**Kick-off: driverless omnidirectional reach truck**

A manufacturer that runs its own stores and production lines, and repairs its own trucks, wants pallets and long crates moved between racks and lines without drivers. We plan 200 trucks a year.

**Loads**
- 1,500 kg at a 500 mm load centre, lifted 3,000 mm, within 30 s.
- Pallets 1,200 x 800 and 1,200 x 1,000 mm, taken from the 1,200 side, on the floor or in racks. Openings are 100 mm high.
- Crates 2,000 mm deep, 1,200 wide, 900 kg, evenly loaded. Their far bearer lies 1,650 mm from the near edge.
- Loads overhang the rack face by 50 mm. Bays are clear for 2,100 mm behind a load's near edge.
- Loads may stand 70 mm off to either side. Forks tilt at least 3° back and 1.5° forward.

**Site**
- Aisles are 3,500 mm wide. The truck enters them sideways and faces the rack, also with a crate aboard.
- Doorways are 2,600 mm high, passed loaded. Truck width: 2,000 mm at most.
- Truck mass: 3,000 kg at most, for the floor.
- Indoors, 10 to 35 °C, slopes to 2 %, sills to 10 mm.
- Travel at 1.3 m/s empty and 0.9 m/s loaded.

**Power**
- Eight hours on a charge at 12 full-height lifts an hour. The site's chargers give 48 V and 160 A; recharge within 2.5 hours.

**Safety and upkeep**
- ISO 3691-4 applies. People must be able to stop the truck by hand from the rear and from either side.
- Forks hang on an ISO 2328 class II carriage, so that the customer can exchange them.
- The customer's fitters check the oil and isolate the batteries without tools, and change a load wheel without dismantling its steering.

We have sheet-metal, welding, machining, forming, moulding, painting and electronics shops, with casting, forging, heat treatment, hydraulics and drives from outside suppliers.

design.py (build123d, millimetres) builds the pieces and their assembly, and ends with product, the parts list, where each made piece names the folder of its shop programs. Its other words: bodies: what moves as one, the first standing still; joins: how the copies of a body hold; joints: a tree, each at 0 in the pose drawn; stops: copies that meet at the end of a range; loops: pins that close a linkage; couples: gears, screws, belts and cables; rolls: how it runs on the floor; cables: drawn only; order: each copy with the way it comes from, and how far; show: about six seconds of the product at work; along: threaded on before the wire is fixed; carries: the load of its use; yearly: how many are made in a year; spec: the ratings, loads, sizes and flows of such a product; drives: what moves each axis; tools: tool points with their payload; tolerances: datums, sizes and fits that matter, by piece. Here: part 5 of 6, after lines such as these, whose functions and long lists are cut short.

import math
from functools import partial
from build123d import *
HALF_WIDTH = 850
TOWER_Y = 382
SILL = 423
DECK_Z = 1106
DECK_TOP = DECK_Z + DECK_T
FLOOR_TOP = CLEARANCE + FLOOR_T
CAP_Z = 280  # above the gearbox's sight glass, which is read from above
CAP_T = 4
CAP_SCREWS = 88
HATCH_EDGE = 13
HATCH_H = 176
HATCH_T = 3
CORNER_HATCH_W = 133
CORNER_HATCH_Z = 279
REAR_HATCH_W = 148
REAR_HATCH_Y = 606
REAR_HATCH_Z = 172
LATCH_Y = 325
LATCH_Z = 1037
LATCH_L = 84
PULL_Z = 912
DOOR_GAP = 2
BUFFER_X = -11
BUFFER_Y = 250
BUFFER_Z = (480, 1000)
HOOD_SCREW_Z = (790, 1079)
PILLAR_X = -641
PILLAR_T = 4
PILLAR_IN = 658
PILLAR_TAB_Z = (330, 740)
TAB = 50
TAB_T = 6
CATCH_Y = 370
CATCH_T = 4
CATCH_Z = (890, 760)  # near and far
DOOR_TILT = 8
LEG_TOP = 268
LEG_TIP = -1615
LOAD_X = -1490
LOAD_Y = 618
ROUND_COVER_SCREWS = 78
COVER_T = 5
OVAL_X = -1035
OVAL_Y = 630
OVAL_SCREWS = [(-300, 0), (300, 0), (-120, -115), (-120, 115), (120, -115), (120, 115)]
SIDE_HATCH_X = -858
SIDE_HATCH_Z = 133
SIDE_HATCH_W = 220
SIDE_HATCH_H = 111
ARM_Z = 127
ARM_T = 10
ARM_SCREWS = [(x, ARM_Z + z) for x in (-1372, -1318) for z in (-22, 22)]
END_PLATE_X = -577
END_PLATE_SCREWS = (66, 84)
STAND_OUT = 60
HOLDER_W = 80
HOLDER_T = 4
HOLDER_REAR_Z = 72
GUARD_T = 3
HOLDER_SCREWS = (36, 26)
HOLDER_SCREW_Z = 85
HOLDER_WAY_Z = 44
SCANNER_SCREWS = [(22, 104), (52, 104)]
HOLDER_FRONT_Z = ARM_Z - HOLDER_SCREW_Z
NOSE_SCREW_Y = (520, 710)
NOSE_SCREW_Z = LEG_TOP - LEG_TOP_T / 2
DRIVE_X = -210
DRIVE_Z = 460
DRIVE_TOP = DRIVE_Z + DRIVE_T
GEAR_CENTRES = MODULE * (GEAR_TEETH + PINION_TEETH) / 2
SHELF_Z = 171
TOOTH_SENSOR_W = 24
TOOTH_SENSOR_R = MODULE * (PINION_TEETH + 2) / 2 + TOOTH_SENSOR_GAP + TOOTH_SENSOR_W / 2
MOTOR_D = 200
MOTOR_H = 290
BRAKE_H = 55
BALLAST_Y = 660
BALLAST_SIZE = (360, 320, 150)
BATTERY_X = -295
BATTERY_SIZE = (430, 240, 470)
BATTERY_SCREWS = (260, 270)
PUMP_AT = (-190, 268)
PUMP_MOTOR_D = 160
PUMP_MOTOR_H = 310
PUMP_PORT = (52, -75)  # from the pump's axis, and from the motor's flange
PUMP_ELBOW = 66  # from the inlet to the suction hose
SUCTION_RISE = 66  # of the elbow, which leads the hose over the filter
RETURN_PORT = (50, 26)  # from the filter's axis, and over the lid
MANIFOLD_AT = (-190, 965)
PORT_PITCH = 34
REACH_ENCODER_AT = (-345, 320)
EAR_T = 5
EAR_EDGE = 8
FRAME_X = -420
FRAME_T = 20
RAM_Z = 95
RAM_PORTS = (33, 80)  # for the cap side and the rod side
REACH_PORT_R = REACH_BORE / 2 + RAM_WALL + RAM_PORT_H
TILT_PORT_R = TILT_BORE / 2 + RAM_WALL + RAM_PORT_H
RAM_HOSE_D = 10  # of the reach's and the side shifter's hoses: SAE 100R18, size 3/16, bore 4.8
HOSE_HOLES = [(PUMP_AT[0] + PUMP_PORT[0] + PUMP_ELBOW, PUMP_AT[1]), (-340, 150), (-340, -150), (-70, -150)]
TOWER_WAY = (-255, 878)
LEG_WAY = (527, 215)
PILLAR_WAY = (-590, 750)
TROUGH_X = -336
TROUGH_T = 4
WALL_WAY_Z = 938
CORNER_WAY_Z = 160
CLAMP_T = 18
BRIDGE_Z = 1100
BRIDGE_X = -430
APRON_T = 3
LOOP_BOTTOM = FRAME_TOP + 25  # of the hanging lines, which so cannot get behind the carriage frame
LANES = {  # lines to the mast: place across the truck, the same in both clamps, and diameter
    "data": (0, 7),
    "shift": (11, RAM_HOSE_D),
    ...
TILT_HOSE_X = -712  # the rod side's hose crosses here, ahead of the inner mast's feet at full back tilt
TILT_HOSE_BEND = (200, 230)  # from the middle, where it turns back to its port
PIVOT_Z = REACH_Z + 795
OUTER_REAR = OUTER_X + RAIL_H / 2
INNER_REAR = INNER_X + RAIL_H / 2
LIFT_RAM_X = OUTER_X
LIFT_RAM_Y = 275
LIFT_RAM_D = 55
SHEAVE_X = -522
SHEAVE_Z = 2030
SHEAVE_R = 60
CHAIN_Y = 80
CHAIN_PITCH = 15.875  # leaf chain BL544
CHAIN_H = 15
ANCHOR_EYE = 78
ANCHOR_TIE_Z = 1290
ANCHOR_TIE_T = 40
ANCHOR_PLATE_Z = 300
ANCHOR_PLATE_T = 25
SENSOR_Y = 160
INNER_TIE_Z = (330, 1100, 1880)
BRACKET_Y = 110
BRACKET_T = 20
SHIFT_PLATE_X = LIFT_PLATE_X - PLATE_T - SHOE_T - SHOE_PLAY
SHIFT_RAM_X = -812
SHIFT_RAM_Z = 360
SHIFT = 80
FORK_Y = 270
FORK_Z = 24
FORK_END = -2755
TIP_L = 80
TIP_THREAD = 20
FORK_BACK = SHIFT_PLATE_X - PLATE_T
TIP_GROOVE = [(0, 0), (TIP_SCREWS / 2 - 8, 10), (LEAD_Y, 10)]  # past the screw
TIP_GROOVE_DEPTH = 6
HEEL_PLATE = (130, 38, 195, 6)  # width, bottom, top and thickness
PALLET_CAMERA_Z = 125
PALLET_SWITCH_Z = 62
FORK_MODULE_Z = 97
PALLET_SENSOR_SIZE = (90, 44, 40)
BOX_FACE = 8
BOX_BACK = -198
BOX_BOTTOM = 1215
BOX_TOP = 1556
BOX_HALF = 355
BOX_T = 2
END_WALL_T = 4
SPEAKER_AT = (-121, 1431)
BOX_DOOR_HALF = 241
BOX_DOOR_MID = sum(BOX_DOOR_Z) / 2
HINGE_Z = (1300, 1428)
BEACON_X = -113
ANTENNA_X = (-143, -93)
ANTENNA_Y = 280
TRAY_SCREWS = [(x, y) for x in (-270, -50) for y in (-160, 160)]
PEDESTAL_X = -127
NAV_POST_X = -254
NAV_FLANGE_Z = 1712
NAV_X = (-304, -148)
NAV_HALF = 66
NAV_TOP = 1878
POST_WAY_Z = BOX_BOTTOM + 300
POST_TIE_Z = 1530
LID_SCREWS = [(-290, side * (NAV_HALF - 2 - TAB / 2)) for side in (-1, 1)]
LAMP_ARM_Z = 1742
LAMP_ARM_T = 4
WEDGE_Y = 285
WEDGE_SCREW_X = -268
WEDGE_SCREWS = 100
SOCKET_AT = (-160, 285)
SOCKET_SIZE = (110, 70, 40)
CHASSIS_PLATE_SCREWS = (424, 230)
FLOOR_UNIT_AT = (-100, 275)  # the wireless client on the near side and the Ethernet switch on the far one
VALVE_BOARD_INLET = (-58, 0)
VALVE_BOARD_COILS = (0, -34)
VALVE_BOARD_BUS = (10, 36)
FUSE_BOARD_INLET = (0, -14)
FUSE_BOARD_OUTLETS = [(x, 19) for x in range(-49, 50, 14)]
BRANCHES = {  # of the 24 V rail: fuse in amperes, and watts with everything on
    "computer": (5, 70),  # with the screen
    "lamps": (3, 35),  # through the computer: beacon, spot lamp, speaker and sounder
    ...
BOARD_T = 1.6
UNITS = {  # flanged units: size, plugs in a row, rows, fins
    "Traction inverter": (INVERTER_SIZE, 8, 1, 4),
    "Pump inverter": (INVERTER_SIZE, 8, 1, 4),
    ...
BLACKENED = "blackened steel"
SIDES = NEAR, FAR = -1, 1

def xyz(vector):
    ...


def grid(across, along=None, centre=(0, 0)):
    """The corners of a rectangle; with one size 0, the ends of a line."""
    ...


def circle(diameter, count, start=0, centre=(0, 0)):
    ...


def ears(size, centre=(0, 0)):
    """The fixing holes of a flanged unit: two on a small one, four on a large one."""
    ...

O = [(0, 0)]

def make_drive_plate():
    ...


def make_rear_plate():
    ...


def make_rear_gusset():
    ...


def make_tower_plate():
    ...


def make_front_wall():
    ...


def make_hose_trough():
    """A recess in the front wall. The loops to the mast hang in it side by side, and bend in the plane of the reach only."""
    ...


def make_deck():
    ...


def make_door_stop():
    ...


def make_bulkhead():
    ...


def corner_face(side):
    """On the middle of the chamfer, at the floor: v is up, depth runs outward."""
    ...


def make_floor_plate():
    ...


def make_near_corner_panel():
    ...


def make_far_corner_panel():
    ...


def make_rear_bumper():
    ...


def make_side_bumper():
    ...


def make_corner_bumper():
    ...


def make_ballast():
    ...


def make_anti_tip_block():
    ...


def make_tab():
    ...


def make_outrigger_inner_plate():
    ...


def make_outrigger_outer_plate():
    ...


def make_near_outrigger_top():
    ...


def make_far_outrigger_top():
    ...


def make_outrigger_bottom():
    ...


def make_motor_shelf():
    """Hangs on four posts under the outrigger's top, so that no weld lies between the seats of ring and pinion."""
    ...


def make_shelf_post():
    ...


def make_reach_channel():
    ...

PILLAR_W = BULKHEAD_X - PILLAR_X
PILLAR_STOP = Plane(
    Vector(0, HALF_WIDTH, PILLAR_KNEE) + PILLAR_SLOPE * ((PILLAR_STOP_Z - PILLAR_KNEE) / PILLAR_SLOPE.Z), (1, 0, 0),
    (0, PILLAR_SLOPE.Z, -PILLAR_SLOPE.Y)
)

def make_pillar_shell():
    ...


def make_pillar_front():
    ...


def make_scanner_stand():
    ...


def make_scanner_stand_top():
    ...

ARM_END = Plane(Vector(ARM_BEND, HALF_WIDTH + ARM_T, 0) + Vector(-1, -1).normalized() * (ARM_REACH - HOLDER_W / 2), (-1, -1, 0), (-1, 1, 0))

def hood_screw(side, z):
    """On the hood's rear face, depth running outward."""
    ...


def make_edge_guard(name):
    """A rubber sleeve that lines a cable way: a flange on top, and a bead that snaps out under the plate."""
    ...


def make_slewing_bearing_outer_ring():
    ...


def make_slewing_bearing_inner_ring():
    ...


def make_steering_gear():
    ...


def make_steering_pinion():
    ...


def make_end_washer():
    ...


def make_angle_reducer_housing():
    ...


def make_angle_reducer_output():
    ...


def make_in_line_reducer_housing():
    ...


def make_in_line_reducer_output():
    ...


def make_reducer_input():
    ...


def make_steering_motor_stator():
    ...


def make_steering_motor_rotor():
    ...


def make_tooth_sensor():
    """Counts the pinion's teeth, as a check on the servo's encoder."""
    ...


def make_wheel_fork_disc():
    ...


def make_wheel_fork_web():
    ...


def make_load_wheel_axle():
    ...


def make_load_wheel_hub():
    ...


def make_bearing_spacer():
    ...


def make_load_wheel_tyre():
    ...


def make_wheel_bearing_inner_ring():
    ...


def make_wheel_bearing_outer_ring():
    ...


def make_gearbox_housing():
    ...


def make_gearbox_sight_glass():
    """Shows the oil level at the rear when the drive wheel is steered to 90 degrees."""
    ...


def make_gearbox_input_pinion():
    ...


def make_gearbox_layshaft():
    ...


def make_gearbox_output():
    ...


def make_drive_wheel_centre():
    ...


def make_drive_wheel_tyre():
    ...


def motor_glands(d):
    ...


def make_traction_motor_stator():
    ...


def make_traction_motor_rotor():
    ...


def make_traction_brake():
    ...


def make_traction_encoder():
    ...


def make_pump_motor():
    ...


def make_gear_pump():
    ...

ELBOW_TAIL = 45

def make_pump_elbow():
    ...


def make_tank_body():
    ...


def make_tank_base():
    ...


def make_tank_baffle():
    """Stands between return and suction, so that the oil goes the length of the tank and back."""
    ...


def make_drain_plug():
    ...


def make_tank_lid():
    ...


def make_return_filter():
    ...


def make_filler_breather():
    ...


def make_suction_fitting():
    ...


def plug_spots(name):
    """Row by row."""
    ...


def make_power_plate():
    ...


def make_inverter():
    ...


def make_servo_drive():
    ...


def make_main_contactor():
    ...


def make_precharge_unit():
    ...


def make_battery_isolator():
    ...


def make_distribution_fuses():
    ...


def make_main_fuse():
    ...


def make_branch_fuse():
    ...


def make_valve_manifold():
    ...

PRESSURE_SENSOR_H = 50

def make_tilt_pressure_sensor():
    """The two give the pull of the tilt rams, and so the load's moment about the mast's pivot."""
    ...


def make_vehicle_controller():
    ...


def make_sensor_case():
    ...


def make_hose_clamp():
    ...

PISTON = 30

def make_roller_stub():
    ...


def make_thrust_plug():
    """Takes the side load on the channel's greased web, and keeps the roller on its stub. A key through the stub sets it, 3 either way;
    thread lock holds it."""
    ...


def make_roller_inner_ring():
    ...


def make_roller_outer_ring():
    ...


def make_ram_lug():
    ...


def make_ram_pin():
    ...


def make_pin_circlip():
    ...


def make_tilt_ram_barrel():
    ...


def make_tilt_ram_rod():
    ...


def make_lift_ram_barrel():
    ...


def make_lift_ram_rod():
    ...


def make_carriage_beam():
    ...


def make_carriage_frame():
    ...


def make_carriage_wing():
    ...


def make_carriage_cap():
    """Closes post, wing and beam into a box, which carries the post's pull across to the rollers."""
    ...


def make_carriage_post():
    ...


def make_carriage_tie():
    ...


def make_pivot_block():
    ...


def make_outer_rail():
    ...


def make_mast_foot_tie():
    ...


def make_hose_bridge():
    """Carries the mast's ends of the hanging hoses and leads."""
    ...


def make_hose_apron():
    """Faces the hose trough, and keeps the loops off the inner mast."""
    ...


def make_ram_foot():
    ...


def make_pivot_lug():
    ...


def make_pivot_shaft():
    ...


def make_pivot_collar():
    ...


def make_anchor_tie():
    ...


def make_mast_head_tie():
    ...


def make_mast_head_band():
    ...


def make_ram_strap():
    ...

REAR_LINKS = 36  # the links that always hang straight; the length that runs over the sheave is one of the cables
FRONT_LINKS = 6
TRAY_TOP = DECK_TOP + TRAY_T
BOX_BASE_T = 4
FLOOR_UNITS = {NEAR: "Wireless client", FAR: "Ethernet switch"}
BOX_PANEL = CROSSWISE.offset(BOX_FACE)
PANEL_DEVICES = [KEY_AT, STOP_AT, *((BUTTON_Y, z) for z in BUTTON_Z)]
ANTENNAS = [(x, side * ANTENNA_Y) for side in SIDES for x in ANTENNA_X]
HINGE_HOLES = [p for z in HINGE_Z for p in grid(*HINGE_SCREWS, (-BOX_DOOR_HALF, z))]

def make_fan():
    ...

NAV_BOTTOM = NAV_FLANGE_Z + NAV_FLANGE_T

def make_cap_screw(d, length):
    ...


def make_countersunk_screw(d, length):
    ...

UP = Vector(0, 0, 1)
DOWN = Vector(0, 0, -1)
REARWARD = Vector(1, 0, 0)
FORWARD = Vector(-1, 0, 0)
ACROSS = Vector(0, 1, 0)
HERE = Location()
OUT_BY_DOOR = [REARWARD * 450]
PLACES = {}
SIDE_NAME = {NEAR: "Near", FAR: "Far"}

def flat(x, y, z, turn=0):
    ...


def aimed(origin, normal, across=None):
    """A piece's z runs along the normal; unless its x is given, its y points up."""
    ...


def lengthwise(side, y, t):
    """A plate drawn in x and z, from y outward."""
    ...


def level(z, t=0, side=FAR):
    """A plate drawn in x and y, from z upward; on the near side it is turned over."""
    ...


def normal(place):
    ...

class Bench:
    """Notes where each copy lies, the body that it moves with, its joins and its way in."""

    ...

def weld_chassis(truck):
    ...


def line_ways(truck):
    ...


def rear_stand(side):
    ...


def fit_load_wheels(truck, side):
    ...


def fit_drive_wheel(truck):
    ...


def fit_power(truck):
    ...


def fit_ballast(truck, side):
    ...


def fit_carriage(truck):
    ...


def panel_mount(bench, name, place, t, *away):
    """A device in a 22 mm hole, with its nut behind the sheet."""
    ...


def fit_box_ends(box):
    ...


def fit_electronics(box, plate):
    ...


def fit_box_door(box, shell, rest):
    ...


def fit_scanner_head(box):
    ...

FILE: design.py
def fit_console(truck):
    socket = flat(*SOCKET_AT, DECK_TOP)
    truck.fit("Charging socket", socket, UP * 150)
    truck.bolt("Cap screw M5x14", socket, ears(SOCKET_SIZE), EAR_T)
    truck.fit("Socket hood", flat(0, WEDGE_Y, DECK_TOP), UP * 100)
    truck.bolt("Cap screw M5x14", level(DECK_TOP), grid(0, WEDGE_SCREWS, (WEDGE_SCREW_X, WEDGE_Y)), 2)
    box = Bench()
    tray = box.fit("Console tray", level(DECK_TOP))
    pedestal = box.fit("Pedestal", flat(PEDESTAL_X, 0, TRAY_TOP), UP * 60, weld=tray)
    post = box.fit("Scanner post", flat(NAV_POST_X, 0, TRAY_TOP), UP * 60, weld=tray)
    base = box.fit("Box base", level(BOX_BOTTOM), UP * 60, weld=pedestal)
    walls = [box.fit("Box end wall", lengthwise(side, BOX_HALF - END_WALL_T, END_WALL_T), UP * 60, weld=base) for side in SIDES]
    shell = box.fit("Box shell", HERE, UP * 600, weld=[base, *walls])
    tabs = aimed((BOX_BACK + BOX_T, 0, BOX_DOOR_MID), REARWARD)
    box.put([box.copy("Tab", tabs * Pos(x, y), weld=shell) for x, y in grid(*CHASSIS_PLATE_SCREWS)], REARWARD * 250)
    rests = [box.copy("Tab", aimed((BOX_FACE - BOX_T, BOX_DOOR_HALF, z), FORWARD, UP), weld=shell) for z in HINGE_Z]
    box.put(rests, FORWARD * 10, ACROSS * -40, REARWARD * 100)
    box.fit("Post tie", level(POST_TIE_Z), UP * 250, weld=[post, shell])
    flange = box.fit("Scanner flange", level(NAV_FLANGE_Z), UP * 60, weld=post)
    housing = box.fit("Scanner housing", HERE, UP * 60, weld=flange)
    closing = box.fit("Scanner housing side", lengthwise(FAR, NAV_HALF - BOX_T, BOX_T), ACROSS * 60, weld=[housing, flange])
    box.put([box.copy("Tab", flat(x, y, NAV_TOP - TAB_T, 90), weld=wall) for (x, y), wall in zip(LID_SCREWS, (housing, closing))], UP * 30)
    arm = box.fit("Lamp arm", HERE, REARWARD * 60, weld=housing)
    box.fit("Lamp arm foot", aimed((NAV_X[1], 0, LAMP_ARM_Z + LAMP_ARM_T), REARWARD), UP * 200, weld=[housing, arm])
    box.clinch(shell, BOX_PANEL.location, [p for p in HINGE_HOLES if p[0] < -BOX_DOOR_HALF], BOX_T, ACROSS * 60, REARWARD * 100)
    box.line("Box base guard", (PEDESTAL_X, 0, BOX_BOTTOM + BOX_BASE_T), UP, UP * 20, REARWARD * 250)
    for name, (y, z) in zip(("Key switch", "Emergency stop button", "Mode button", "Start button", "Reset button"), PANEL_DEVICES):
        panel_mount(box, name, aimed((BOX_FACE, y, z), REARWARD), BOX_T, ACROSS * -y, REARWARD * 100)
    beacon, inside = flat(BEACON_X, 0, BOX_TOP), (DOWN * 100, REARWARD * 200)
    box.unit([("Beacon base", beacon, None), ("Beacon dome", beacon, None)], UP * 20, REARWARD * 200)
    box.fit("Panel nut", beacon * Pos(0, 0, -BOX_T - 6), *inside)
    for side in SIDES:
        box.fit("Antenna plate", flat(sum(ANTENNA_X) / 2, side * ANTENNA_Y, BOX_TOP), UP * 30)
    for x, y in ANTENNAS:
        box.fit("Antenna", flat(x, y, BOX_TOP + 2, 180 if y > 0 else 0), UP * 40)
        box.fit("Thin nut M12", aimed((x, y, BOX_TOP - BOX_T), DOWN), inside[0], ACROSS * -y, inside[1])
    box.fit("Grommet", aimed((BOX_BACK, 0, POST_WAY_Z), REARWARD), REARWARD * 60, DOWN * 100, REARWARD * 200)
    for side, name in FLOOR_UNITS.items():
        by_door = [UP * 15, ACROSS * side * -130, REARWARD * 250]
        box.mount(name, flat(FLOOR_UNIT_AT[0], side * FLOOR_UNIT_AT[1], BOX_BOTTOM + BOX_BASE_T), 10, *by_door, away=[UP * 40, *by_door[1:]])
    fit_electronics(box, tabs * Pos(0, 0, TAB_T))
    fit_box_ends(box)
    fit_box_door(box, shell, rests[0])
    fit_scanner_head(box)
    truck.take(box, "console", UP * 10, REARWARD * 400)
    truck.bolt("Cap screw M8x16", level(TRAY_TOP), TRAY_SCREWS, away=[UP * 25, *OUT_BY_DOOR])
    truck.line("Deck guard", (PEDESTAL_X, 0, DECK_Z), DOWN, DOWN * 20, *OUT_BY_DOOR)


def fit_safety_scanner(truck, place):
    bracket, out = Bench(), Plane(place).x_dir
    bracket.fit("Scanner guard", place, out * 100, weld=bracket.fit("Scanner holder", place))
    truck.take(bracket, "scanner holder", out * 100)
    truck.screw("Button screw M5x10", out, [(place * Pos(HOLDER_T, y, z)).position for y, z in grid(*HOLDER_SCREWS, (0, HOLDER_SCREW_Z))])
    truck.unit([("Safety scanner", place, None), ("Safety scanner window", place, None)], out * 120)
    for side in SIDES:
        truck.screw("Button screw M4x10", Plane(place).y_dir * side, [(place * Pos(x, side * HOLDER_W / 2, z)).position for x, z in SCANNER_SCREWS])


def fit_hatch(truck, name, place, width, height, t):
    truck.fit(name, place, normal(place) * 40)
    truck.bolt("Button screw M5x10", place, grid(width - 2 * HATCH_EDGE, height - 2 * HATCH_EDGE), t)


def fit_covers(truck, side):
    out = ACROSS * side
    battery = flat(BATTERY_X, side * BALLAST_Y, FLOOR_TOP + BALLAST_SIZE[2])
    truck.fit("Battery", battery, UP * 1000)
    truck.bolt("Cap screw M8x20", battery, grid(*BATTERY_SCREWS), 6)
    panel_mount(
        truck, "Emergency stop button", flat(PILLAR_X + PILLAR_W / 2, 0, 0, 90 - 90 * side) * PILLAR_STOP.location, PILLAR_T, DOWN * 100, out * -250
    )
    truck.fit("Pillar cover", lengthwise(side, PILLAR_IN - 2, 2), out * -60)
    truck.screw("Button screw M5x8", -out, [(PILLAR_X + PILLAR_T + TAB / 2, side * (PILLAR_IN - 2), z) for z in PILLAR_TAB_Z])
    for name, x, y, screws in (("Round cover", LOAD_X, LOAD_Y, circle(2 * ROUND_COVER_SCREWS, 3, 180)), ("Oval cover", OVAL_X, OVAL_Y, OVAL_SCREWS)):
        cover = flat(x, side * y, LEG_TOP - COVER_T)
        truck.fit(name, cover, UP * 40)
        truck.bolt("Countersunk screw M5x16", cover, screws, COVER_T)
    fit_hatch(truck, "Side hatch", aimed((SIDE_HATCH_X, side * HALF_WIDTH, SIDE_HATCH_Z), out), SIDE_HATCH_W, SIDE_HATCH_H, 2)
    fit_hatch(truck, "Corner hatch", corner_face(side).location * Pos(0, CORNER_HATCH_Z), CORNER_HATCH_W, HATCH_H, HATCH_T)
    fit_hatch(
        truck, "Rear hatch" if side == NEAR else "Orange rear hatch", aimed((0, side * REAR_HATCH_Y, REAR_HATCH_Z), REARWARD), REAR_HATCH_W, HATCH_H,
        HATCH_T
    )
    truck.fit("Bumper end plate", lengthwise(side, HALF_WIDTH, 8), out * 40)
    truck.screw("Cap screw M5x16", out, [(END_PLATE_X, side * (HALF_WIDTH + 8), z) for z in END_PLATE_SCREWS])
    truck.fit(f"{SIDE_NAME[side]} nose guard", HERE, FORWARD * 100)
    truck.screw("Button screw M5x10", FORWARD, [(LEG_TIP - GUARD_T, side * y, NOSE_SCREW_Z) for y in NOSE_SCREW_Y])
    truck.fit("Scanner arm", HERE if side == FAR else aimed((0, 0, 2 * ARM_Z), DOWN), out * 100)
    truck.screw("Cap screw M10x20", out, [(x, side * (HALF_WIDTH + ARM_T), z) for x, z in ARM_SCREWS])
    fit_safety_scanner(truck, flat(ARM_END.origin.X, side * ARM_END.origin.Y, HOLDER_FRONT_Z, side * 135))
    fit_safety_scanner(truck, rear_stand(side) * Pos(STAND_OUT, 0, HOLDER_REAR_Z))
    truck.fit(f"{SIDE_NAME[side]} hood", HERE, UP * 600)
    for z in HOOD_SCREW_Z:
        truck.bolt("Button screw M5x10", hood_screw(side, z).location, O)


def close_rear(truck):
    cap = aimed((0, 0, CAP_Z), REARWARD)
    truck.fit("Inspection cap", cap, REARWARD * 50)
    truck.bolt("Button screw M5x10", cap, grid(0, CAP_SCREWS), CAP_T)
    door = Bench()
    leaf = door.fit("Rear door", HERE)
    for side, z in zip(SIDES, CATCH_Z):
        door.fit("Door catch", Pos(0, 0, z) * lengthwise(side, CATCH_Y, CATCH_T), FORWARD * 60, weld=leaf)
    seats = [((BUFFER_X, side * (TOWER_Y - DOOR_GAP), z), ACROSS * side) for side in SIDES for z in BUFFER_Z]
    for at, way in [*seats, *(((BUFFER_X, side * BUFFER_Y, DECK_Z - DOOR_GAP), UP) for side in SIDES)]:
        door.fit("Door buffer", aimed(at, way), way * 10, snap=leaf)
    door.fit("Door pull", aimed((0, 0, PULL_Z), REARWARD), REARWARD * 60, snap=leaf)
    truck.take(door, "rear door", UP * 25, REARWARD * 170, turn={"at": [0, 0, SILL], "axis": xyz(ACROSS), "angle": DOOR_TILT - 1})
    for side in SIDES:
        latch = truck.copy("Door latch", aimed((0, side * LATCH_Y, LATCH_Z), REARWARD), snap=leaf)
        truck.put([latch], DOWN * 15, REARWARD * 90, turn={"at": [0, 0, LATCH_Z + LATCH_L / 2], "axis": xyz(ACROSS), "angle": -60})


TRUCK = Bench()
weld_chassis(TRUCK)
line_ways(TRUCK)
for hand in SIDES:
    fit_ballast(TRUCK, hand)
    fit_load_wheels(TRUCK, hand)
fit_drive_wheel(TRUCK)
fit_power(TRUCK)
fit_carriage(TRUCK)
for hand in SIDES:
    fit_covers(TRUCK, hand)
fit_console(TRUCK)
close_rear(TRUCK)


# Cables, hoses and chains

CABLES = []
RED = "red rubber"
DARK = "black rubber"
GREY = "grey rubber"
YELLOW = "yellow rubber"
ORANGE_LEAD = "orange rubber"
HOSE = "black rubber"
BEND = 3.5  # radius in diameters; where there is less room, 3 at least
BAY_Y = 531  # of the lines that rise between the power plate and the hood
THIN_LANES = {NEAR: range(-352, -302, 9), FAR: range(-192, -159, 8)}  # x in the tower's ways, beside the power cables
TOWER_LANES = {side: iter([(x, dz) for x in THIN_LANES[side] for dz in (-12, 0, 12)]) for side in SIDES}
DECK_LANES = {side: iter([(x, side * y) for y in range(6, 60, 12) for x in range(-116, -85, 10)]) for side in SIDES}
FREE_SOCKETS = {name: iter(range(plugs * rows)) for name, (_, plugs, rows, _) in UNITS.items()}


def plug(name, k, copy=0, lead=22):
    """The end of a lead on a plug of a flanged unit, and the point to which it runs straight."""
    return terminal(PLACES[name][copy], *plug_spots(name)[k], UNITS[name][0][2], lead)


def socket(name, lead=37):
    """The next free socket of a unit: each signal lead has its own. Only the ring lugs of power cables share a stud."""
    return plug(name, next(FREE_SOCKETS[name]), 0, lead)


def terminal(place, x, y, z, lead=22):
    return [(place * Pos(x, y, z + rise)).position for rise in (0, lead)]


def board_plug(name, x, y):
    return terminal(PLACES[name][0], x, y, BOARD_T + 10, 85)


def outlet(branch):
    return board_plug("Fuse board", *FUSE_BOARD_OUTLETS[list(BRANCHES).index(branch)])


def cable(d, finish, *way):
    """Points of the way in order; a body's name holds for the points after it. Corners are rounded, to a point's fourth number if it has one."""
    body, bodies, points, radii = "chassis", [], [], []
    for item in way:
        if isinstance(item, str):
            body = item
        else:
            x, y, z, *radius = item
            bodies.append(body)
            points.append(Vector(x, y, z))
            radii.append(radius[0] if radius else BEND * d)
    legs = [b - a for a, b in zip(points, points[1:])]
    turns = [0, *(max(math.tan(math.radians(a.get_angle(b) / 2)), 0.02) for a, b in zip(legs, legs[1:])), 0]
    through = [(bodies[0], points[0], legs[0])]
    for k in range(1, len(legs)):
        room = min(0.99 * legs[j].length / (turns[j] + turns[j + 1]) for j in (k - 1, k))
        reach = turns[k] * min(radii[k] / min(turns[k], 1), room)
        through += [(bodies[k], points[k] + leg.normalized() * reach * sense, leg) for leg, sense in ((legs[k - 1], -1), (legs[k], 1))]
    through.append((bodies[-1], points[-1], legs[-1]))
    CABLES.append({"d": d, "finish": finish, "through": [[body, [round(v, 2) for v in at], xyz(way.normalized())] for body, at, way in through]})


def link(d, finish, start, *way):
    """A lead between two terminals; the last item is the far one."""
    cable(d, finish, *start, *way[:-1], *reversed(way[-1]))


def through_tower(side, x=None, inside=250, layer=0):
    """From the side bay into the tower; a thin lead takes the next free lane, and power cables that cross lie in two layers."""
    x, dz = (x, 8 * layer) if x else next(TOWER_LANES[side])
    return [(x, side * y, TOWER_WAY[1] + dz) for y in (BAY_Y - 12 * (x in THIN_LANES[side]), inside)]


def into_box(side):
    """From the tower up through the deck and the pedestal."""
    x, y = next(DECK_LANES[side])
    return [(x, y, 1010), (x, y, BOX_BOTTOM + 22)]


def into_leg(side, dy, dz):
    """From the top of the side bay down past the battery and through the bulkhead."""
    x, y, z = -488 - dz, side * (LEG_WAY[0] + dy), LEG_WAY[1] + dz
    return [(x, side * 520, 700), (x, side * (520 + dy), z + 4), (-580, y, z)]


def to_safety(side):
    """The end of a lead that runs from the tower to the safety controller."""
    return [*into_box(side), socket("Safety controller")]


def to_switch(side):
    """The end of an Ethernet lead that runs from the tower to the switch."""
    return [*into_box(side), (-70, 130, 1290), socket("Ethernet switch", 40)]


def to_vehicle(side):
    """The end of a lead that runs from a side bay to the vehicle controller."""
    return [*through_tower(side, inside=270), socket("Vehicle controller", 64)]


def lay_power(side):
    k = SIDES.index(side)
    inverter, battery = ("Traction inverter", "Pump inverter")[k], PLACES["Battery"][k]
    fuse_in, fuse_out = plug("Main fuse", 0, k, 50), plug("Main fuse", 1, k, 66)
    live, switched, negative = plug("Main contactor", 0, k, 48), plug("Main contactor", 2, k, 45), plug(inverter, 1, 0, 45)
    branch = lambda n: plug("Branch fuse", n, k, 40 + 8 * n)
    plus, minus, board = (terminal(battery, x, 0, BATTERY_SIZE[2], lead) for x, lead in ((60 * side, 45), (-60 * side, 60), (0, 45)))
    link(14, RED, plus, (fuse_in[1].X, fuse_in[1].Y, plus[1].Z - 10), fuse_in)
    over, inside = through_tower(side, (-278, -204)[k], (310, 110)[k], -side)
    rise = [(fuse_out[1].X, side * 530, 690), (fuse_out[1].X - 35 * k, side * 590, 790), (over[0], side * (535 + 40 * k), over[2])]
    link(14, RED, fuse_out, *rise, inside, *[(-196, -90, 890)] * k, plug("Battery isolator", 3 * k, 0, 50 + 30 * k))
    link(14, RED, plug("Battery isolator", 1 + k, 0, 47), plug("Distribution fuses", 1 + k, 0, 52))
    way = through_tower(side, (-294, -240)[k], 330, -side)[::-1]
    link(14, RED, plug("Distribution fuses", 4 * k, 0, DECK_Z - 50 - way[0][2]), *way, live)
    link(14, RED, switched, plug(inverter, 0, 0, 45))
    link(14, DARK, minus, (negative[0].X, side * 570, negative[0].Z), negative[:1])
    link(4, RED, live, plug("Precharge unit", 0, k, 70))
    link(4, RED, plug("Precharge unit", 2, k, 70), switched)
    motor, d, height = (("Traction motor stator", MOTOR_D, MOTOR_H), ("Pump motor", PUMP_MOTOR_D, PUMP_MOTOR_H))[k]
    for n, at in enumerate(motor_glands(d)[::-1]):  # three single cores of 35 mm2
        way = through_tower(side, (-200 + 16 * n, -310 - 16 * n)[k], (180 + 15 * n, 335 - 12 * n)[k])
        link(12, ORANGE_LEAD, plug(inverter, 2 + n, 0, 44), *way, terminal(PLACES[motor][0], *at, height - 56, 85))
    link(6, RED, switched, branch(0))
    over = (-300, side * 560, 730)
    link(6, RED, branch(1), *[over] * k, *into_leg(side, -9, 6), (-700, side * 540, 150), plug("Steering drive", 3, k, 50))
    link(6, DARK, negative, *into_leg(side, -9, -2), (-700, side * 532, 145), plug("Steering drive", 4, k, 50))
    name, copy, feed = ("Steering drive", 2, switched) if side == NEAR else ("DC converter", 0, live)
    link(6, RED, feed, branch(2))
    link(6, RED, branch(3), plug(name, 3, copy, 65))
    link(6, DARK, negative, plug(name, 4, copy, 65))
    link(5, YELLOW, plug("Main contactor", 1, k), *through_tower(side), *to_safety(side))
    link(4, YELLOW, plug("Precharge unit", 1, k, 75), *through_tower(side), *to_safety(side))
    link(5, YELLOW, plug(inverter, 7, 0, 28), *through_tower(side), *to_safety(side))
    link(6, GREY, plug(inverter, 6, 0, 28), *to_vehicle(side))
    link(5, GREY, board, (board[0].X, side * 560, 790), *to_vehicle(side))
    link(5, GREY, plug("Steering drive", 5, k, 50), (-700, side * 548, 155), *into_leg(side, -1, 11)[::-1], *to_vehicle(side))


def lay_charging():
    contact = lambda dx, dy, lead: terminal(flat(*SOCKET_AT, DECK_TOP), dx, dy, 0, -lead)
    near, far = (plug(name, 1, 0, 45) for name in ("Traction inverter", "Pump inverter"))
    link(14, DARK, near, *(through_tower(side, -262, layer=-1)[0] for side in SIDES), far)
    link(14, RED, plug("Distribution fuses", 3, 0, 50), (-205, 55, 985), plug("Charge contactor", 0, 0, 54))
    link(14, RED, plug("Charge contactor", 2, 0, 46), (-177, 208, 975), contact(-8, -6, 50))
    link(14, DARK, contact(8, -6, 70), (-140, 215, 1030), (-145, 170, 895), *through_tower(FAR, -278, 290, 1)[::-1], far)
    across = [(-190, 100, 1030), (-190, -170, 1030)]
    link(5, GREY, contact(0, 12, 40), (-160, 220, 1056), *across, socket("Vehicle controller", 64))
    link(4, GREY, plug("Charge contactor", 1, 0, 18), (-195, 150, 1003), *across, socket("Vehicle controller", 64))

def lay_leg(side):
    k, y = SIDES.index(side), side * LOAD_Y
    motor_end = LOAD_X + GEAR_CENTRES + 252
    for n, (d, finish) in enumerate(((9, ORANGE_LEAD), (6, GREY))):  # power and brake, then the encoder
        end = Vector(motor_end, y + 36 * n - 18, SHELF_Z - 82)
        link(d, finish, plug("Steering drive", n, k, 45), [end, end + REARWARD * 50])
    link(5, YELLOW, plug("Steering drive", 2, k, 60), (-700, side * 556, 160), *into_leg(side, 0, 1)[::-1], *through_tower(side), *to_safety(side))
    sensor = Vector(LOAD_X + GEAR_CENTRES + TOOTH_SENSOR_W / 2, y + TOOTH_SENSOR_R, SHELF_Z + 45)
    link(4, YELLOW, [sensor, sensor + REARWARD * 90], (-700, side * 564, 210), *into_leg(side, 10, -5)[::-1], *through_tower(side), *to_safety(side))
    link(
        5, YELLOW, terminal(PLACES["Emergency stop button"][k], 0, 0, -42, -18), (PILLAR_WAY[0], side * 700, 600),
        (PILLAR_WAY[0], side * PILLAR_WAY[1], 330), (PILLAR_WAY[0], side * PILLAR_WAY[1], 205), *into_leg(side, 2, -7)[::-1], *through_tower(side),
        *to_safety(side)
    )
    front, rear = (
        [(place * Pos(x, 0, z)).position for x, z in ((8.5, 80), (8.5, HOLDER_WAY_Z - 6), (-34, HOLDER_WAY_Z - 6))]
        for place in PLACES["Safety scanner"][2 * k : 2 * k + 2]
    )
    link(
        6, YELLOW, front, (-1500, side * 815, 140), (-1240, side * 815, 140), (-700, side * 800, 220), *into_leg(side, 8, 4)[::-1],
        *through_tower(side), *to_switch(side)
    )
    way = [corner_face(side).from_local_coords((0, CORNER_WAY_Z, out)) for out in (22, -30)]
    way += [(-45, side * 720, CORNER_WAY_Z), (-45, side * 520, 180), (-45, side * 520, 800)]
    link(6, YELLOW, rear, *way, *through_tower(side), *to_switch(side))


def lay_tower():
    servo = Vector(DRIVE_X, -GEAR_CENTRES, DRIVE_TOP + 292)
    for n, (d, finish) in enumerate(((9, ORANGE_LEAD), (6, GREY))):
        end = servo + ACROSS * (36 * n - 18)
        link(d, finish, plug("Steering drive", n, 2, 62), *through_tower(NEAR, -216 - 12 * n), [end, end + UP * (TOWER_WAY[1] - end.Z)])
    link(5, YELLOW, plug("Steering drive", 2, 2, 65), *through_tower(NEAR), *to_safety(NEAR))
    link(5, GREY, plug("Steering drive", 5, 2, 65), *to_vehicle(NEAR))
    sensor, hole = Vector(DRIVE_X + TOOTH_SENSOR_R + TOOTH_SENSOR_W / 2, -GEAR_CENTRES, DRIVE_Z - 30), HOSE_HOLES[3]
    link(4, YELLOW, [sensor, sensor + REARWARD * 25], (*hole, sensor.Z), (*hole, 600), (-45, -150, 860), (-45, -120, 960), *to_safety(NEAR))
    encoder, brake = (Vector(DRIVE_X, 0, DRIVE_TOP + MOTOR_H + z) for z in (BRAKE_H + 16, 30))
    link(6, GREY, plug("Traction inverter", 5, 0, 28), *through_tower(NEAR, -243, 200), [encoder - ACROSS * y for y in (29, 64)])
    link(6, YELLOW, [encoder + REARWARD * x for x in (29, 68)], (-142, 20, 960), *to_safety(FAR))
    link(5, YELLOW, [brake + ACROSS * y for y in (74, 100)], (-142, 40, 900), (-142, 35, 960), *to_safety(FAR))
    end = Vector(*PUMP_AT, DRIVE_TOP + PUMP_MOTOR_H)
    link(6, GREY, plug("Pump inverter", 5, 0, 28), *through_tower(FAR, -222, 330), [end, end + UP * 45])
    link(10, RED, plug("DC converter", 0, 0, 70), *through_tower(FAR, -294, 200), *into_box(FAR), board_plug("Fuse board", *FUSE_BOARD_INLET))
    key = terminal(PLACES["Key switch"][0], 0, 0, -42, -22)
    link(4, YELLOW, plug("DC converter", 1, 0, 65), *through_tower(FAR), *into_box(FAR), (-80, -280, 1300), key)
    link(5, RED, socket("Vehicle controller", 64), *into_box(NEAR), (-75, 30, 1275), outlet("vehicle controller"))
    link(5, GREY, socket("Vehicle controller", 64), *to_safety(NEAR))
    link(6, GREY, socket("Vehicle controller", 64), *into_box(NEAR), (-70, -60, 1290), socket("Industrial computer", 50))
    link(10, GREY, plug("Valve manifold", 15, 0, 80), *into_box(FAR), (-80, 60, 1300), board_plug("Valve driver board", *VALVE_BOARD_COILS))
    link(5, GREY, plug("Valve manifold", 14, 0, 45), (-280, 0, 1010), socket("Vehicle controller", 64))
    for place in PLACES["Tilt pressure sensor"]:
        link(5, YELLOW, terminal(place, 0, 0, PRESSURE_SENSOR_H), *to_safety(FAR))
    for n, fan in enumerate(PLACES["Fan"][:2]):
        lead = terminal(fan, 0, 0, 26.5, 20 + 6 * n)
        link(3, DARK, lead, (lead[1].X, 200, 820), (lead[1].X, -180, 850), socket("Vehicle controller", 64))
    hole = HOSE_HOLES[1]
    link(
        5, YELLOW, plug("Draw-wire encoder", 0), (hole[0] + 16, 200, 368), (hole[0] + 16, hole[1] - 8, 430), (hole[0] + 16, hole[1] - 8, 900),
        *to_safety(FAR)
    )
    cable(1, "steel", *plug("Draw-wire encoder", 1, 0, 10), "reach", (FRAME_X + FRAME_T, REACH_ENCODER_AT[1], 380))


def lay_console():
    computer, safety, switch = (partial(socket, *unit) for unit in (("Industrial computer", 50), ("Safety controller",), ("Ethernet switch", 40)))
    for branch, end in (("computer", computer), ("lamps", computer), ("safety", safety), ("coils", safety), ("valves", safety), ("network", switch)):
        link(5, RED, outlet(branch), end())
    link(6, RED, safety(), board_plug("Valve driver board", *VALVE_BOARD_INLET))
    link(6, GREY, computer(), board_plug("Valve driver board", *VALVE_BOARD_BUS))
    for start in (computer(), safety(), plug("Wireless client", 4, 0, 40)):
        link(6, GREY, start, (-62, 150, 1300), switch())
    screen = PLACES["Touch screen"][0]
    for d, finish, start, z in ((6, GREY, [*switch(), (-62, 150, 1310)], 15), (4, RED, computer(), -15)):  # with slack at the hinges
        z += BOX_DOOR_MID
        cable(
            d, finish, *start, (-75, -200, z), (-75, -205, z - 90), "box door", (-25, -200, z - 90), (-25, -160, z),
            (screen * Pos(-95, z - BOX_DOOR_MID, -25)).position
        )
    for name in ("Key switch", "Emergency stop button", "Mode button", "Start button", "Reset button"):
        link(4, YELLOW, safety(), terminal(PLACES[name][-1], 0, 0, -42, -22))
    for k, place in enumerate(PLACES["Antenna"]):
        link(3, DARK, plug("Wireless client", k, 0, 60), (-92, -250, 1480), terminal(place, 0, 0, -16, -30))
    link(4, DARK, computer(), (-90, 20, 1490), terminal(PLACES["Beacon base"][0], 0, 0, -14, -20))
    link(3, DARK, outlet("fan"), (-70, 0, 1260), (-70, -200, 1260), terminal(PLACES["Fan"][-1], 0, 0, 0, -110))
    link(4, DARK, computer(), terminal(PLACES["Speaker"][0], 0, 0, 0, -60))
    link(
        4, DARK, computer(), (-80, 200, SPEAKER_AT[1]), (SPEAKER_AT[0], 300, SPEAKER_AT[1]), (SPEAKER_AT[0], 365, SPEAKER_AT[1]),
        terminal(PLACES["Sounder"][0], 0, 0, 0, -16)
    )
    post = lambda y: [(-150, y, POST_WAY_Z), (NAV_POST_X, y, POST_WAY_Z), (NAV_POST_X, y, NAV_BOTTOM + 25)]
    link(6, GREY, switch(), (-100, 0, 1500), *post(0), terminal(PLACES["Navigation scanner"][0], 0, 0, -76, -25))
    z, lamp = LAMP_ARM_Z - 9, terminal(PLACES["Spot lamp"][0], -11, 0, 30, 0)[0]
    for y, way in ((6, [(-85, 36, z), (-85, 36, lamp.Z), lamp]), (-6, terminal(PLACES["Rear camera"][0], 0, -12.5, 12, 0)[:1])):
        cable(4, DARK, *computer(), (-100, y, 1500), *post(y), (-190, y, z), (-110, y, z), *way)


def to_mast(lane, side, start, *way):
    """A line out of the trough, in a loop that hangs between two clamps, and on from the hose bridge. Both ends of the loop lie in one plane along
    the reach, which draws it out and up without twist: 970 hang free between clamps that part to 760."""
    y, d = side * LANES[lane][0], LANES[lane][1]
    wall, apron, bridge = TROUGH_X - TROUGH_T - CLAMP_T / 2, OUTER_REAR + APRON_T + d / 2 + 0.5, BRIDGE_X + CLAMP_T / 2
    z, bottom, radius = WALL_WAY_Z + 18, LOOP_BOTTOM + d / 2, (wall - apron) / 2
    loop = [(wall, y, z), (wall, y, bottom, radius), "tilt", (apron, y, bottom, radius), (apron, y, 690, 90), (bridge, y, PIVOT_Z - 50, 90)]
    cable(d, GREY if lane in ("sensor", "data") else HOSE, *start, (start[-1].X, y, z), *loop, (bridge, y, arch(lane)), *way)


def arch(lane):
    """The height at which a line turns off above the bridge; the inner ones pass over the outer."""
    return BRIDGE_Z + 140 - LANES[lane][0]


def over_sheave(y):
    """From the hose bridge up the back of the mast, over the middle sheave and down through the fork frame's clamp."""
    rear, front = SHEAVE_X + SHEAVE_R, SHEAVE_X - SHEAVE_R
    return [
        (-412, y, ANCHOR_TIE_Z - 20), (-412, y, ANCHOR_TIE_Z + 60), (rear, y, ANCHOR_TIE_Z + 200), *sheave_turn(y), "fork lift",
        (front, y, ANCHOR_PLATE_Z - 60)
    ]


def sheave_turn(y):
    return ["lift", *((SHEAVE_X + way * SHEAVE_R, y, SHEAVE_Z + SHEAVE_R, SHEAVE_R) for way in (1, -1))]


MANIFOLD_PORTS = {  # near and far
    "pressure": 0, "return": 5, "lift": (4, 1), "tilt out": (12, 3), "tilt in": (13, 2), "shift": (11, 6), "reach out": (9, 7), "reach in": (10, 8)
}


def lay_hoses():
    """The suction hose has a bore of 19. The lines to the rams are thermoplastic, SAE 100R18 for 207 bar, with bores of 6.4 for the lift, 4.8 for
    reach and side shift and 3.2 for the tilt; the thickest may bend to a radius of 35."""
    port = lambda name, side=None: plug("Valve manifold", MANIFOLD_PORTS[name][side == FAR] if side else MANIFOLD_PORTS[name], 0, 50)
    _, far_hole, near_hole, _ = HOSE_HOLES
    tail = lambda name, run: (PLACES[name][0] * Pos(ELBOW_TAIL, 0, run)).position
    suction, elbow_end = tail("Suction fitting", SUCTION_RISE), tail("Pump elbow", PUMP_ELBOW)
    cable(28, HOSE, suction, suction + ACROSS * 60, (elbow_end.X, elbow_end.Y, suction.Z), elbow_end)
    pump, start, x = Vector(PUMP_AT[0] - PUMP_PORT[0], PUMP_AT[1], DRIVE_TOP + PUMP_PORT[1]), port("pressure")[0], far_hole[0] + 2
    cable(17, HOSE, pump, (x, pump.Y, pump.Z), (x, far_hole[1] + 7, pump.Z), (x, far_hole[1] + 7, 760), (start.X, 170, start.Z), start)
    inlet = (PLACES["Return filter"][0] * Pos(0, *RETURN_PORT)).position
    link(18, HOSE, port("return"), (port("return")[0].X, 40, MANIFOLD_AT[1] - PORT_PITCH), [inlet, inlet + ACROSS * 70])
    for side, (x, y) in ((FAR, (far_hole[0] - 4, far_hole[1] - 13)), (NEAR, near_hole)):
        over = lambda lane, y: [(-412, side * y, arch(lane)), (-412, side * y, PIVOT_Z - 20)]  # and down behind the pivot
        for n, (along, way) in enumerate(zip(RAM_PORTS, ("out", "in"))):
            end, start = (PLACES["Reach ram barrel"][side == FAR] * Pos(along, REACH_PORT_R)).position, port(f"reach {way}", side)
            drop = x + (n - 0.5) * (RAM_HOSE_D + 1)  # side by side through the drive plate
            link(
                RAM_HOSE_D, HOSE, start, (start[0].X, y + 40, 985), (drop, y, 950), (drop, y, 370), (-280, side * (235 - 20 * n), 320),
                (end.X, side * 250, 200), [end, end - ACROSS * side * 70]
            )
            end, y_in, y_out = (PLACES["Tilt ram barrel"][side == FAR] * Pos(along, TILT_PORT_R)).position, side * (30 + 12 * n), 311 - 11 * n
            barrel = f"{SIDE_NAME[side].lower()} tilt barrel"
            across = [(end.X, y_in, RAM_Z), barrel] if way == "out" else [
                (TILT_HOSE_X, y_in, RAM_Z), barrel, (TILT_HOSE_X, side * TILT_HOSE_BEND[0], RAM_Z), (end.X, side * TILT_HOSE_BEND[1], RAM_Z)
            ]
            to_mast(
                f"tilt {way}", side, port(f"tilt {way}", side), *over(f"tilt {way}", y_out), "reach", (-428, side * y_out, 840),
                (-428, side * y_out, 260), (-428, 3 * y_in, RAM_Z), (-490, y_in, RAM_Z), *across, end
            )
        foot = [(-455, side * LIFT_RAM_Y, z) for z in (700, 190)]
        to_mast("lift", side, port("lift", side), *over("lift", 285), *foot, (LIFT_RAM_X + LIFT_RAM_D / 2, side * LIFT_RAM_Y, 190))
        x, y, lane = -680 + 7 * side, (-162, -345)[side == FAR], side * LANES["shift"][0]  # the side shifter's two ports
        way = [(x, lane, ANCHOR_PLATE_Z - 60), (x, lane, 625), (x, y, 625), (x, y, 450), (SHIFT_RAM_X, y, 450), (SHIFT_RAM_X, y, SHIFT_RAM_Z + 30)]
        to_mast("shift", side, port("shift", side), *over_sheave(lane), *way)


def lay_mast():
    module = lambda k: plug("Fork sensor module", k, 0, 25 + 4 * k)
    down_from = lambda way: [*way[-1], *(Vector(p) for p in reversed(way[:-1]))]
    to_mast(
        "data", FAR, down_from(to_switch(FAR)), *over_sheave(0), (-700, 0, 170), (-700, -70, 130), "side shift", (-780, -70, FORK_MODULE_Z),
        *reversed(module(2))
    )
    ram = SHIFT_RAM_X, -BRACKET_Y - BRACKET_T - 40 - 2 * SHIFT - PISTON, SHIFT_RAM_Z
    way = [(-720, 60, 130), (-690, -40, 230), (-705, -40, 635), (-705, ram[1] - 25, 635), (ram[0], ram[1] - 25, SHIFT_RAM_Z), ram]
    cable(4, GREY, "side shift", *module(3), "fork lift", *way)
    for side, z, k in ((NEAR, PALLET_CAMERA_Z, 1), (FAR, PALLET_SWITCH_Z, 4)):
        x, y, edge = SHIFT_PLATE_X - 25, side * (PALLET_SENSOR_SIZE[0] / 2 - 2 * EAR_EDGE), side * (HEEL_PLATE[0] / 2 + 8)
        cable(5, GREY, "side shift", *module(k), (module(k)[1].X, edge, z), (x, edge, z), (x, y, z))
    starts = down_from(to_safety(NEAR)), [*socket("Vehicle controller", 64), Vector(-290, -20, 990)]
    for side, start, name, copy in zip(SIDES, starts, ("Draw-wire encoder", "Tilt sensor"), (1, 0)):
        way = [(-408, side * SENSOR_Y, z) for z in (ANCHOR_TIE_Z - 30, 1422)]
        to_mast("sensor", side, start, *way, *reversed(plug(name, 0, copy)))
    down = [(-410, 222, 1422), (-410, 222, 860), (-455, 222, 760), (-455, 222, 200), (-455, 12, 120), (-580, 12, 120)]
    cable(5, GREY, "tilt", *plug("Tilt sensor", 1), *down, *reversed(plug("Fork height encoder", 0, 0, 25)))
    wire = plug("Draw-wire encoder", 1, 1)[0]
    cable(1, "steel", "tilt", wire, (-490, wire.Y, 1600), "lift", (INNER_REAR + 15, wire.Y, INNER_TIE_Z[2] - 55))
    wire = plug("Fork height encoder", 1, 0, 10)
    cable(1, "steel", "tilt", *wire, "fork lift", (wire[1].X, wire[1].Y, ANCHOR_PLATE_Z))
    for side in SIDES:
        y, middle = side * CHAIN_Y, side * FORK_Y
        rear = (SHEAVE_X + SHEAVE_R, y, ANCHOR_TIE_Z + ANCHOR_TIE_T + ANCHOR_EYE + REAR_LINKS * CHAIN_PITCH)
        front = (SHEAVE_X - SHEAVE_R, y, ANCHOR_PLATE_Z + ANCHOR_PLATE_T + ANCHOR_EYE + FRONT_LINKS * CHAIN_PITCH)
        cable(CHAIN_H, BLACKENED, "tilt", rear, *sheave_turn(y), "fork lift", front)  # the running length of a leaf chain
        lead, heel = module(5 * (side == FAR)), FORK_BACK + 12
        tip = [Vector(FORK_END - TIP_GROOVE_DEPTH + 1.6, middle + u, FORK_Z + v) for u, v in reversed(TIP_GROOVE)]
        frame = [*lead, (lead[1].X, side * 90, 90), (heel, side * 90, 90), (heel, tip[0].Y, 90), (heel, tip[0].Y, tip[0].Z)]
        cable(3, DARK, "side shift", *frame, *tip, (FORK_END - TIP_L + TIP_THREAD + 30, middle, FORK_Z))


# Rails. 48 V: two 150 Ah batteries, each through its 250 A fuse and one pole of the isolator to the bus bar of the distribution fuses. From there
#   250 A and the near contactor feed the traction inverter (350 A peak) and, on 40 A fuses, two steering drives (60 A peak); 200 A and the far
#   contactor the pump inverter (275 A peak) and one steering drive; 160 A and the charge contactor the charging socket, which is dead until its
#   pilot reports a charger. A precharge unit bridges each main contactor before it closes. The converter is fed ahead of the far contactor, on a
#   fuse of its own, and the key switch turns it on. The minus leads meet on the inverters, and none is on the frame.
# 24 V, 20 A: from the converter to the fuse board, whose eight branches (BRANCHES) take 13.8 A with everything on, each under two thirds of its fuse.
# Traction motor and encoder: traction inverter. Each steering motor, brake and encoder: its steering drive. Pump motor and speed sensor: pump
#   inverter. Valve coils: valve driver board.
# Vehicle controller, on the CAN bus with all drives: battery boards, charger pilot (no travel while it is plugged in), charge contactor, tower fans,
#   lift pressure (overload), tilt sensor and fork height encoder. Lowering stops when the forks sink less than twice the inner mast: the chains are
#   slack.
# Safety controller, a plug for each: stop buttons, key and push buttons; for speed, direction and mast position, the traction encoder's second
#   output, the three tooth sensors and the reach and lift encoders; the two tilt pressure sensors. It takes the torque off each drive by a lead of
#   its own, and drops the traction brake and the valves' supply; a stop button also drops both contactors and the precharge units.
# Moment guard: the tilt pressures are read as a load leaves its support, before the mast tilts. At 1.1 times the rated moment (79 bar on the rod
#   side; 1,150 kg at the middle of the forks, 700 kg at their tips) the safety controller drops the valves for all but lowering and reaching in.
# Ethernet switch, a port for each: the four safety scanners, the safety controller, computer, screen, wireless client, navigation scanner and the
#   fork sensor module with pallet camera, pallet switch, tip sensors and shift encoder. It feeds the scanners, the wireless client and the module.
# Computer: rear camera, speaker, beacon, spot lamp, sounder and the screen's supply. The truck lifts a pallet only when the pallet switch finds it
#   at the heels.
# Oil, 180 bar, 25 l/min: tank, pump, manifold, rams, and back through the filter. Hoses are drawn without their bore
# Reach out: a port relief (REACH_RELIEF) between the holding valve and the rams' cap sides opens to the tank when the carriage is blocked or
#   pushed in, and so limits the thrust on the rods
for hand in SIDES:
    lay_power(hand)
    lay_leg(hand)
lay_charging()
lay_tower()
lay_console()
lay_hoses()
lay_mast()


def copies(name, piece):
    return [place * piece for place in PLACES[name]]


if __name__ == "__main__":
    assembly = Compound(
        children=[
            *copies("Drive plate", make_drive_plate()),  # Drive plate
            *copies("Rear gusset", make_rear_gusset()),  # Rear gusset
            *copies("Outrigger inner plate", make_outrigger_inner_plate()),  # Outrigger inner plate
            *copies("Tower plate", make_tower_plate()),  # Tower plate
            *copies("Rear plate", make_rear_plate()),  # Rear plate
            *copies("Front wall", make_front_wall()),  # Front wall
            *copies("Hose trough", make_hose_trough()),  # Hose trough
            *copies("Deck", make_deck()),  # Deck
            *copies("Door stop", make_door_stop()),  # Door stop
            *copies("Rear bumper", make_rear_bumper()),  # Rear bumper
            *copies("Ram lug", make_ram_lug()),  # Ram lug
            *copies("Reach channel", make_reach_channel()),  # Reach channel
            *copies("Floor plate", make_floor_plate()),  # Floor plate
            *copies("Bulkhead", make_bulkhead()),  # Bulkhead
            *copies("Near corner panel", make_near_corner_panel()),  # Near corner panel
            *copies("Outrigger bottom", make_outrigger_bottom()),  # Outrigger bottom
            *copies("Motor shelf", make_motor_shelf()),  # Motor shelf
            *copies("Shelf post", make_shelf_post()),  # Shelf post
            *copies("Cap screw M8x90, thread lock", make_cap_screw(8, 90)),  # Cap screw M8x90, thread lock
            *copies("Outrigger outer plate", make_outrigger_outer_plate()),  # Outrigger outer plate
            *copies("Near outrigger top", make_near_outrigger_top()),  # Near outrigger top
            *copies("Pillar shell", make_pillar_shell()),  # Pillar shell
            *copies("Pillar front", make_pillar_front()),  # Pillar front
            *copies("Tab", make_tab()),  # Tab
            *copies("Side bumper", make_side_bumper()),  # Side bumper
            *copies("Corner bumper", make_corner_bumper()),  # Corner bumper
            *copies("Scanner stand", make_scanner_stand()),  # Scanner stand
            *copies("Scanner stand top", make_scanner_stand_top()),  # Scanner stand top
            *copies("Far corner panel", make_far_corner_panel()),  # Far corner panel
            *copies("Far outrigger top", make_far_outrigger_top()),  # Far outrigger top
            *copies("Drive plate guard", make_edge_guard("Drive plate guard")),  # Drive plate guard
            *copies("Front wall guard", make_edge_guard("Front wall guard")),  # Front wall guard
            *copies("Tower guard", make_edge_guard("Tower guard")),  # Tower guard
            *copies("Bulkhead guard", make_edge_guard("Bulkhead guard")),  # Bulkhead guard
            *copies("Pillar guard", make_edge_guard("Pillar guard")),  # Pillar guard
            *copies("Corner guard", make_edge_guard("Corner guard")),  # Corner guard
            *copies("Hose clamp", make_hose_clamp()),  # Hose clamp
            *copies("Cap screw M6x25, thread lock", make_cap_screw(6, 25)),  # Cap screw M6x25, thread lock
            *copies("Fan", make_fan()),  # Fan
            *copies("Cap screw M4x10, nylon patch", make_cap_screw(4, 10)),  # Cap screw M4x10, nylon patch
            *copies("Ballast", make_ballast()),  # Ballast
            *copies("Cap screw M12x40, thread lock", make_cap_screw(12, 40)),  # Cap screw M12x40, thread lock
            *copies("Anti-tip block", make_anti_tip_block()),  # Anti-tip block
            *copies("Countersunk screw M10x35, thread lock", make_countersunk_screw(10, 35)),  # Countersunk screw M10x35, thread lock
            *copies("Wheel fork disc", make_wheel_fork_disc()),  # Wheel fork disc
            *copies("Wheel fork web", make_wheel_fork_web()),  # Wheel fork web
            *copies("Load wheel axle", make_load_wheel_axle()),  # Load wheel axle
            *copies("Load wheel hub", make_load_wheel_hub()),  # Load wheel hub
            *copies("Load wheel tyre", make_load_wheel_tyre()),  # Load wheel tyre
            *copies("Wheel bearing inner ring", make_wheel_bearing_inner_ring()),  # Wheel bearing inner ring
            *copies("Wheel bearing outer ring", make_wheel_bearing_outer_ring()),  # Wheel bearing outer ring
            *copies("Bearing spacer", make_bearing_spacer()),  # Bearing spacer
            *copies("End washer", make_end_washer()),  # End washer
            *copies("Cap screw M10x25, thread lock", make_cap_screw(10, 25)),  # Cap screw M10x25, thread lock
            *copies("Steering gear", make_steering_gear()),  # Steering gear
            *copies("Slewing bearing inner ring", make_slewing_bearing_inner_ring()),  # Slewing bearing inner ring
            *copies("Slewing bearing outer ring", make_slewing_bearing_outer_ring()),  # Slewing bearing outer ring
            *copies("Cap screw M10x60, thread lock", make_cap_screw(10, 60)),  # Cap screw M10x60, thread lock
            *copies("Tooth sensor", make_tooth_sensor()),  # Tooth sensor
            *copies("Cap screw M5x25, nylon patch", make_cap_screw(5, 25)),  # Cap screw M5x25, nylon patch
            *copies("Angle reducer housing", make_angle_reducer_housing()),  # Angle reducer housing
            *copies("Angle reducer output", make_angle_reducer_output()),  # Angle reducer output
            *copies("Angle reducer input", make_reducer_input()),  # Angle reducer input
            *copies("Steering motor stator", make_steering_motor_stator()),  # Steering motor stator
            *copies("Steering motor rotor", make_steering_motor_rotor()),  # Steering motor rotor
            *copies("Cap screw M5x16, nylon patch", make_cap_screw(5, 16)),  # Cap screw M5x16, nylon patch
            *copies("Steering pinion", make_steering_pinion()),  # Steering pinion
            *copies("Cap screw M8x20, thread lock", make_cap_screw(8, 20)),  # Cap screw M8x20, thread lock
            *copies("Steering drive", make_servo_drive()),  # Steering drive
            *copies("Cap screw M5x14, nylon patch", make_cap_screw(5, 14)),  # Cap screw M5x14, nylon patch
            *copies("Gearbox housing", make_gearbox_housing()),  # Gearbox housing
            *copies("Gearbox input pinion", make_gearbox_input_pinion()),  # Gearbox input pinion
            *copies("Gearbox layshaft", make_gearbox_layshaft()),  # Gearbox layshaft
            *copies("Gearbox output", make_gearbox_output()),  # Gearbox output
            *copies("Gearbox sight glass", make_gearbox_sight_glass()),  # Gearbox sight glass
            *copies("Drive wheel centre", make_drive_wheel_centre()),  # Drive wheel centre
            *copies("Drive wheel tyre", make_drive_wheel_tyre()),  # Drive wheel tyre
            *copies("Cap screw M12x30, thread lock", make_cap_screw(12, 30)),  # Cap screw M12x30, thread lock
            *copies("Countersunk screw M10x40, thread lock", make_countersunk_screw(10, 40)),  # Countersunk screw M10x40, thread lock
            *copies("Cap screw M5x35, nylon patch", make_cap_screw(5, 35)),  # Cap screw M5x35, nylon patch
            *copies("In-line reducer housing", make_in_line_reducer_housing()),  # In-line reducer housing
            *copies("In-line reducer output", make_in_line_reducer_output()),  # In-line reducer output
            *copies("In-line reducer input", make_reducer_input()),  # In-line reducer input
            *copies("Cap screw M8x25, thread lock", make_cap_screw(8, 25)),  # Cap screw M8x25, thread lock
            *copies("Traction motor stator", make_traction_motor_stator()),  # Traction motor stator
            *copies("Traction motor rotor", make_traction_motor_rotor()),  # Traction motor rotor
            *copies("Traction brake", make_traction_brake()),  # Traction brake
            *copies("Traction encoder", make_traction_encoder()),  # Traction encoder
            *copies("Cap screw M10x35, thread lock", make_cap_screw(10, 35)),  # Cap screw M10x35, thread lock
            *copies("Pump motor", make_pump_motor()),  # Pump motor
            *copies("Gear pump", make_gear_pump()),  # Gear pump
            *copies("Pump elbow", make_pump_elbow()),  # Pump elbow
            *copies("Cap screw M8x120, thread lock", make_cap_screw(8, 120)),  # Cap screw M8x120, thread lock
            *copies("Draw-wire encoder", make_sensor_case()),  # Draw-wire encoder
            *copies("Tank base", make_tank_base()),  # Tank base
            *copies("Tank baffle", make_tank_baffle()),  # Tank baffle
            *copies("Tank body", make_tank_body()),  # Tank body
            *copies("Tank lid", make_tank_lid()),  # Tank lid
            *copies("Return filter", make_return_filter()),  # Return filter
            *copies("Suction fitting", make_suction_fitting()),  # Suction fitting
            *copies("Filler breather", make_filler_breather()),  # Filler breather
            *copies("Drain plug", make_drain_plug()),  # Drain plug
            *copies("Vehicle controller", make_vehicle_controller()),  # Vehicle controller
            *copies("Power plate", make_power_plate()),  # Power plate
            *copies("Traction inverter", make_inverter()),  # Traction inverter
            *copies("Main contactor", make_main_contactor()),  # Main contactor
            *copies("Main fuse", make_main_fuse()),  # Main fuse
            *copies("Branch fuse", make_branch_fuse()),  # Branch fuse
            *copies("Precharge unit", make_precharge_unit()),  # Precharge unit
            *copies("Valve manifold", make_valve_manifold()),  # Valve manifold
            *copies("Tilt pressure sensor", make_tilt_pressure_sensor()),  # Tilt pressure sensor
            *copies("Pump inverter", make_inverter()),  # Pump inverter
            *copies("DC converter", make_servo_drive()),  # DC converter
            *copies("Charge contactor", make_main_contactor()),  # Charge contactor
            *copies("Distribution fuses", make_distribution_fuses()),  # Distribution fuses
            *copies("Battery isolator", make_battery_isolator()),  # Battery isolator
            *copies("Carriage frame", make_carriage_frame()),  # Carriage frame
            *copies("Carriage beam", make_carriage_beam()),  # Carriage beam
            *copies("Carriage tie", make_carriage_tie()),  # Carriage tie
            *copies("Carriage wing", make_carriage_wing()),  # Carriage wing
            *copies("Carriage post", make_carriage_post()),  # Carriage post
            *copies("Carriage cap", make_carriage_cap()),  # Carriage cap
            *copies("Roller stub", make_roller_stub()),  # Roller stub
            *copies("Roller inner ring", make_roller_inner_ring()),  # Roller inner ring
            *copies("Roller outer ring", make_roller_outer_ring()),  # Roller outer ring
            *copies("Thrust plug", make_thrust_plug()),  # Thrust plug
            *copies("Tilt ram barrel", make_tilt_ram_barrel()),  # Tilt ram barrel
            *copies("Tilt ram rod", make_tilt_ram_rod()),  # Tilt ram rod
            *copies("Ram pin", make_ram_pin()),  # Ram pin
            *copies("Pin circlip", make_pin_circlip()),  # Pin circlip
            *copies("Anchor tie", make_anchor_tie()),  # Anchor tie
            *copies("Outer rail", make_outer_rail()),  # Outer rail
            *copies("Mast foot tie", make_mast_foot_tie()),  # Mast foot tie
            *copies("Mast head band", make_mast_head_band()),  # Mast head band
            *copies("Mast head tie", make_mast_head_tie()),  # Mast head tie
            *copies("Hose bridge", make_hose_bridge()),  # Hose bridge
            *copies("Hose apron", make_hose_apron()),  # Hose apron
            *copies("Ram foot", make_ram_foot()),  # Ram foot
            *copies("Pivot lug", make_pivot_lug()),  # Pivot lug
            *copies("Pivot shaft", make_pivot_shaft()),  # Pivot shaft
            *copies("Pivot collar", make_pivot_collar()),  # Pivot collar
            *copies("Lift ram barrel", make_lift_ram_barrel()),  # Lift ram barrel
            *copies("Lift ram rod", make_lift_ram_rod()),  # Lift ram rod
            *copies("Ram strap", make_ram_strap()),  # Ram strap
            *copies("Cap screw M6x16, thread lock", make_cap_screw(6, 16)),  # Cap screw M6x16, thread lock
            *copies("Pivot block", make_pivot_block()),  # Pivot block
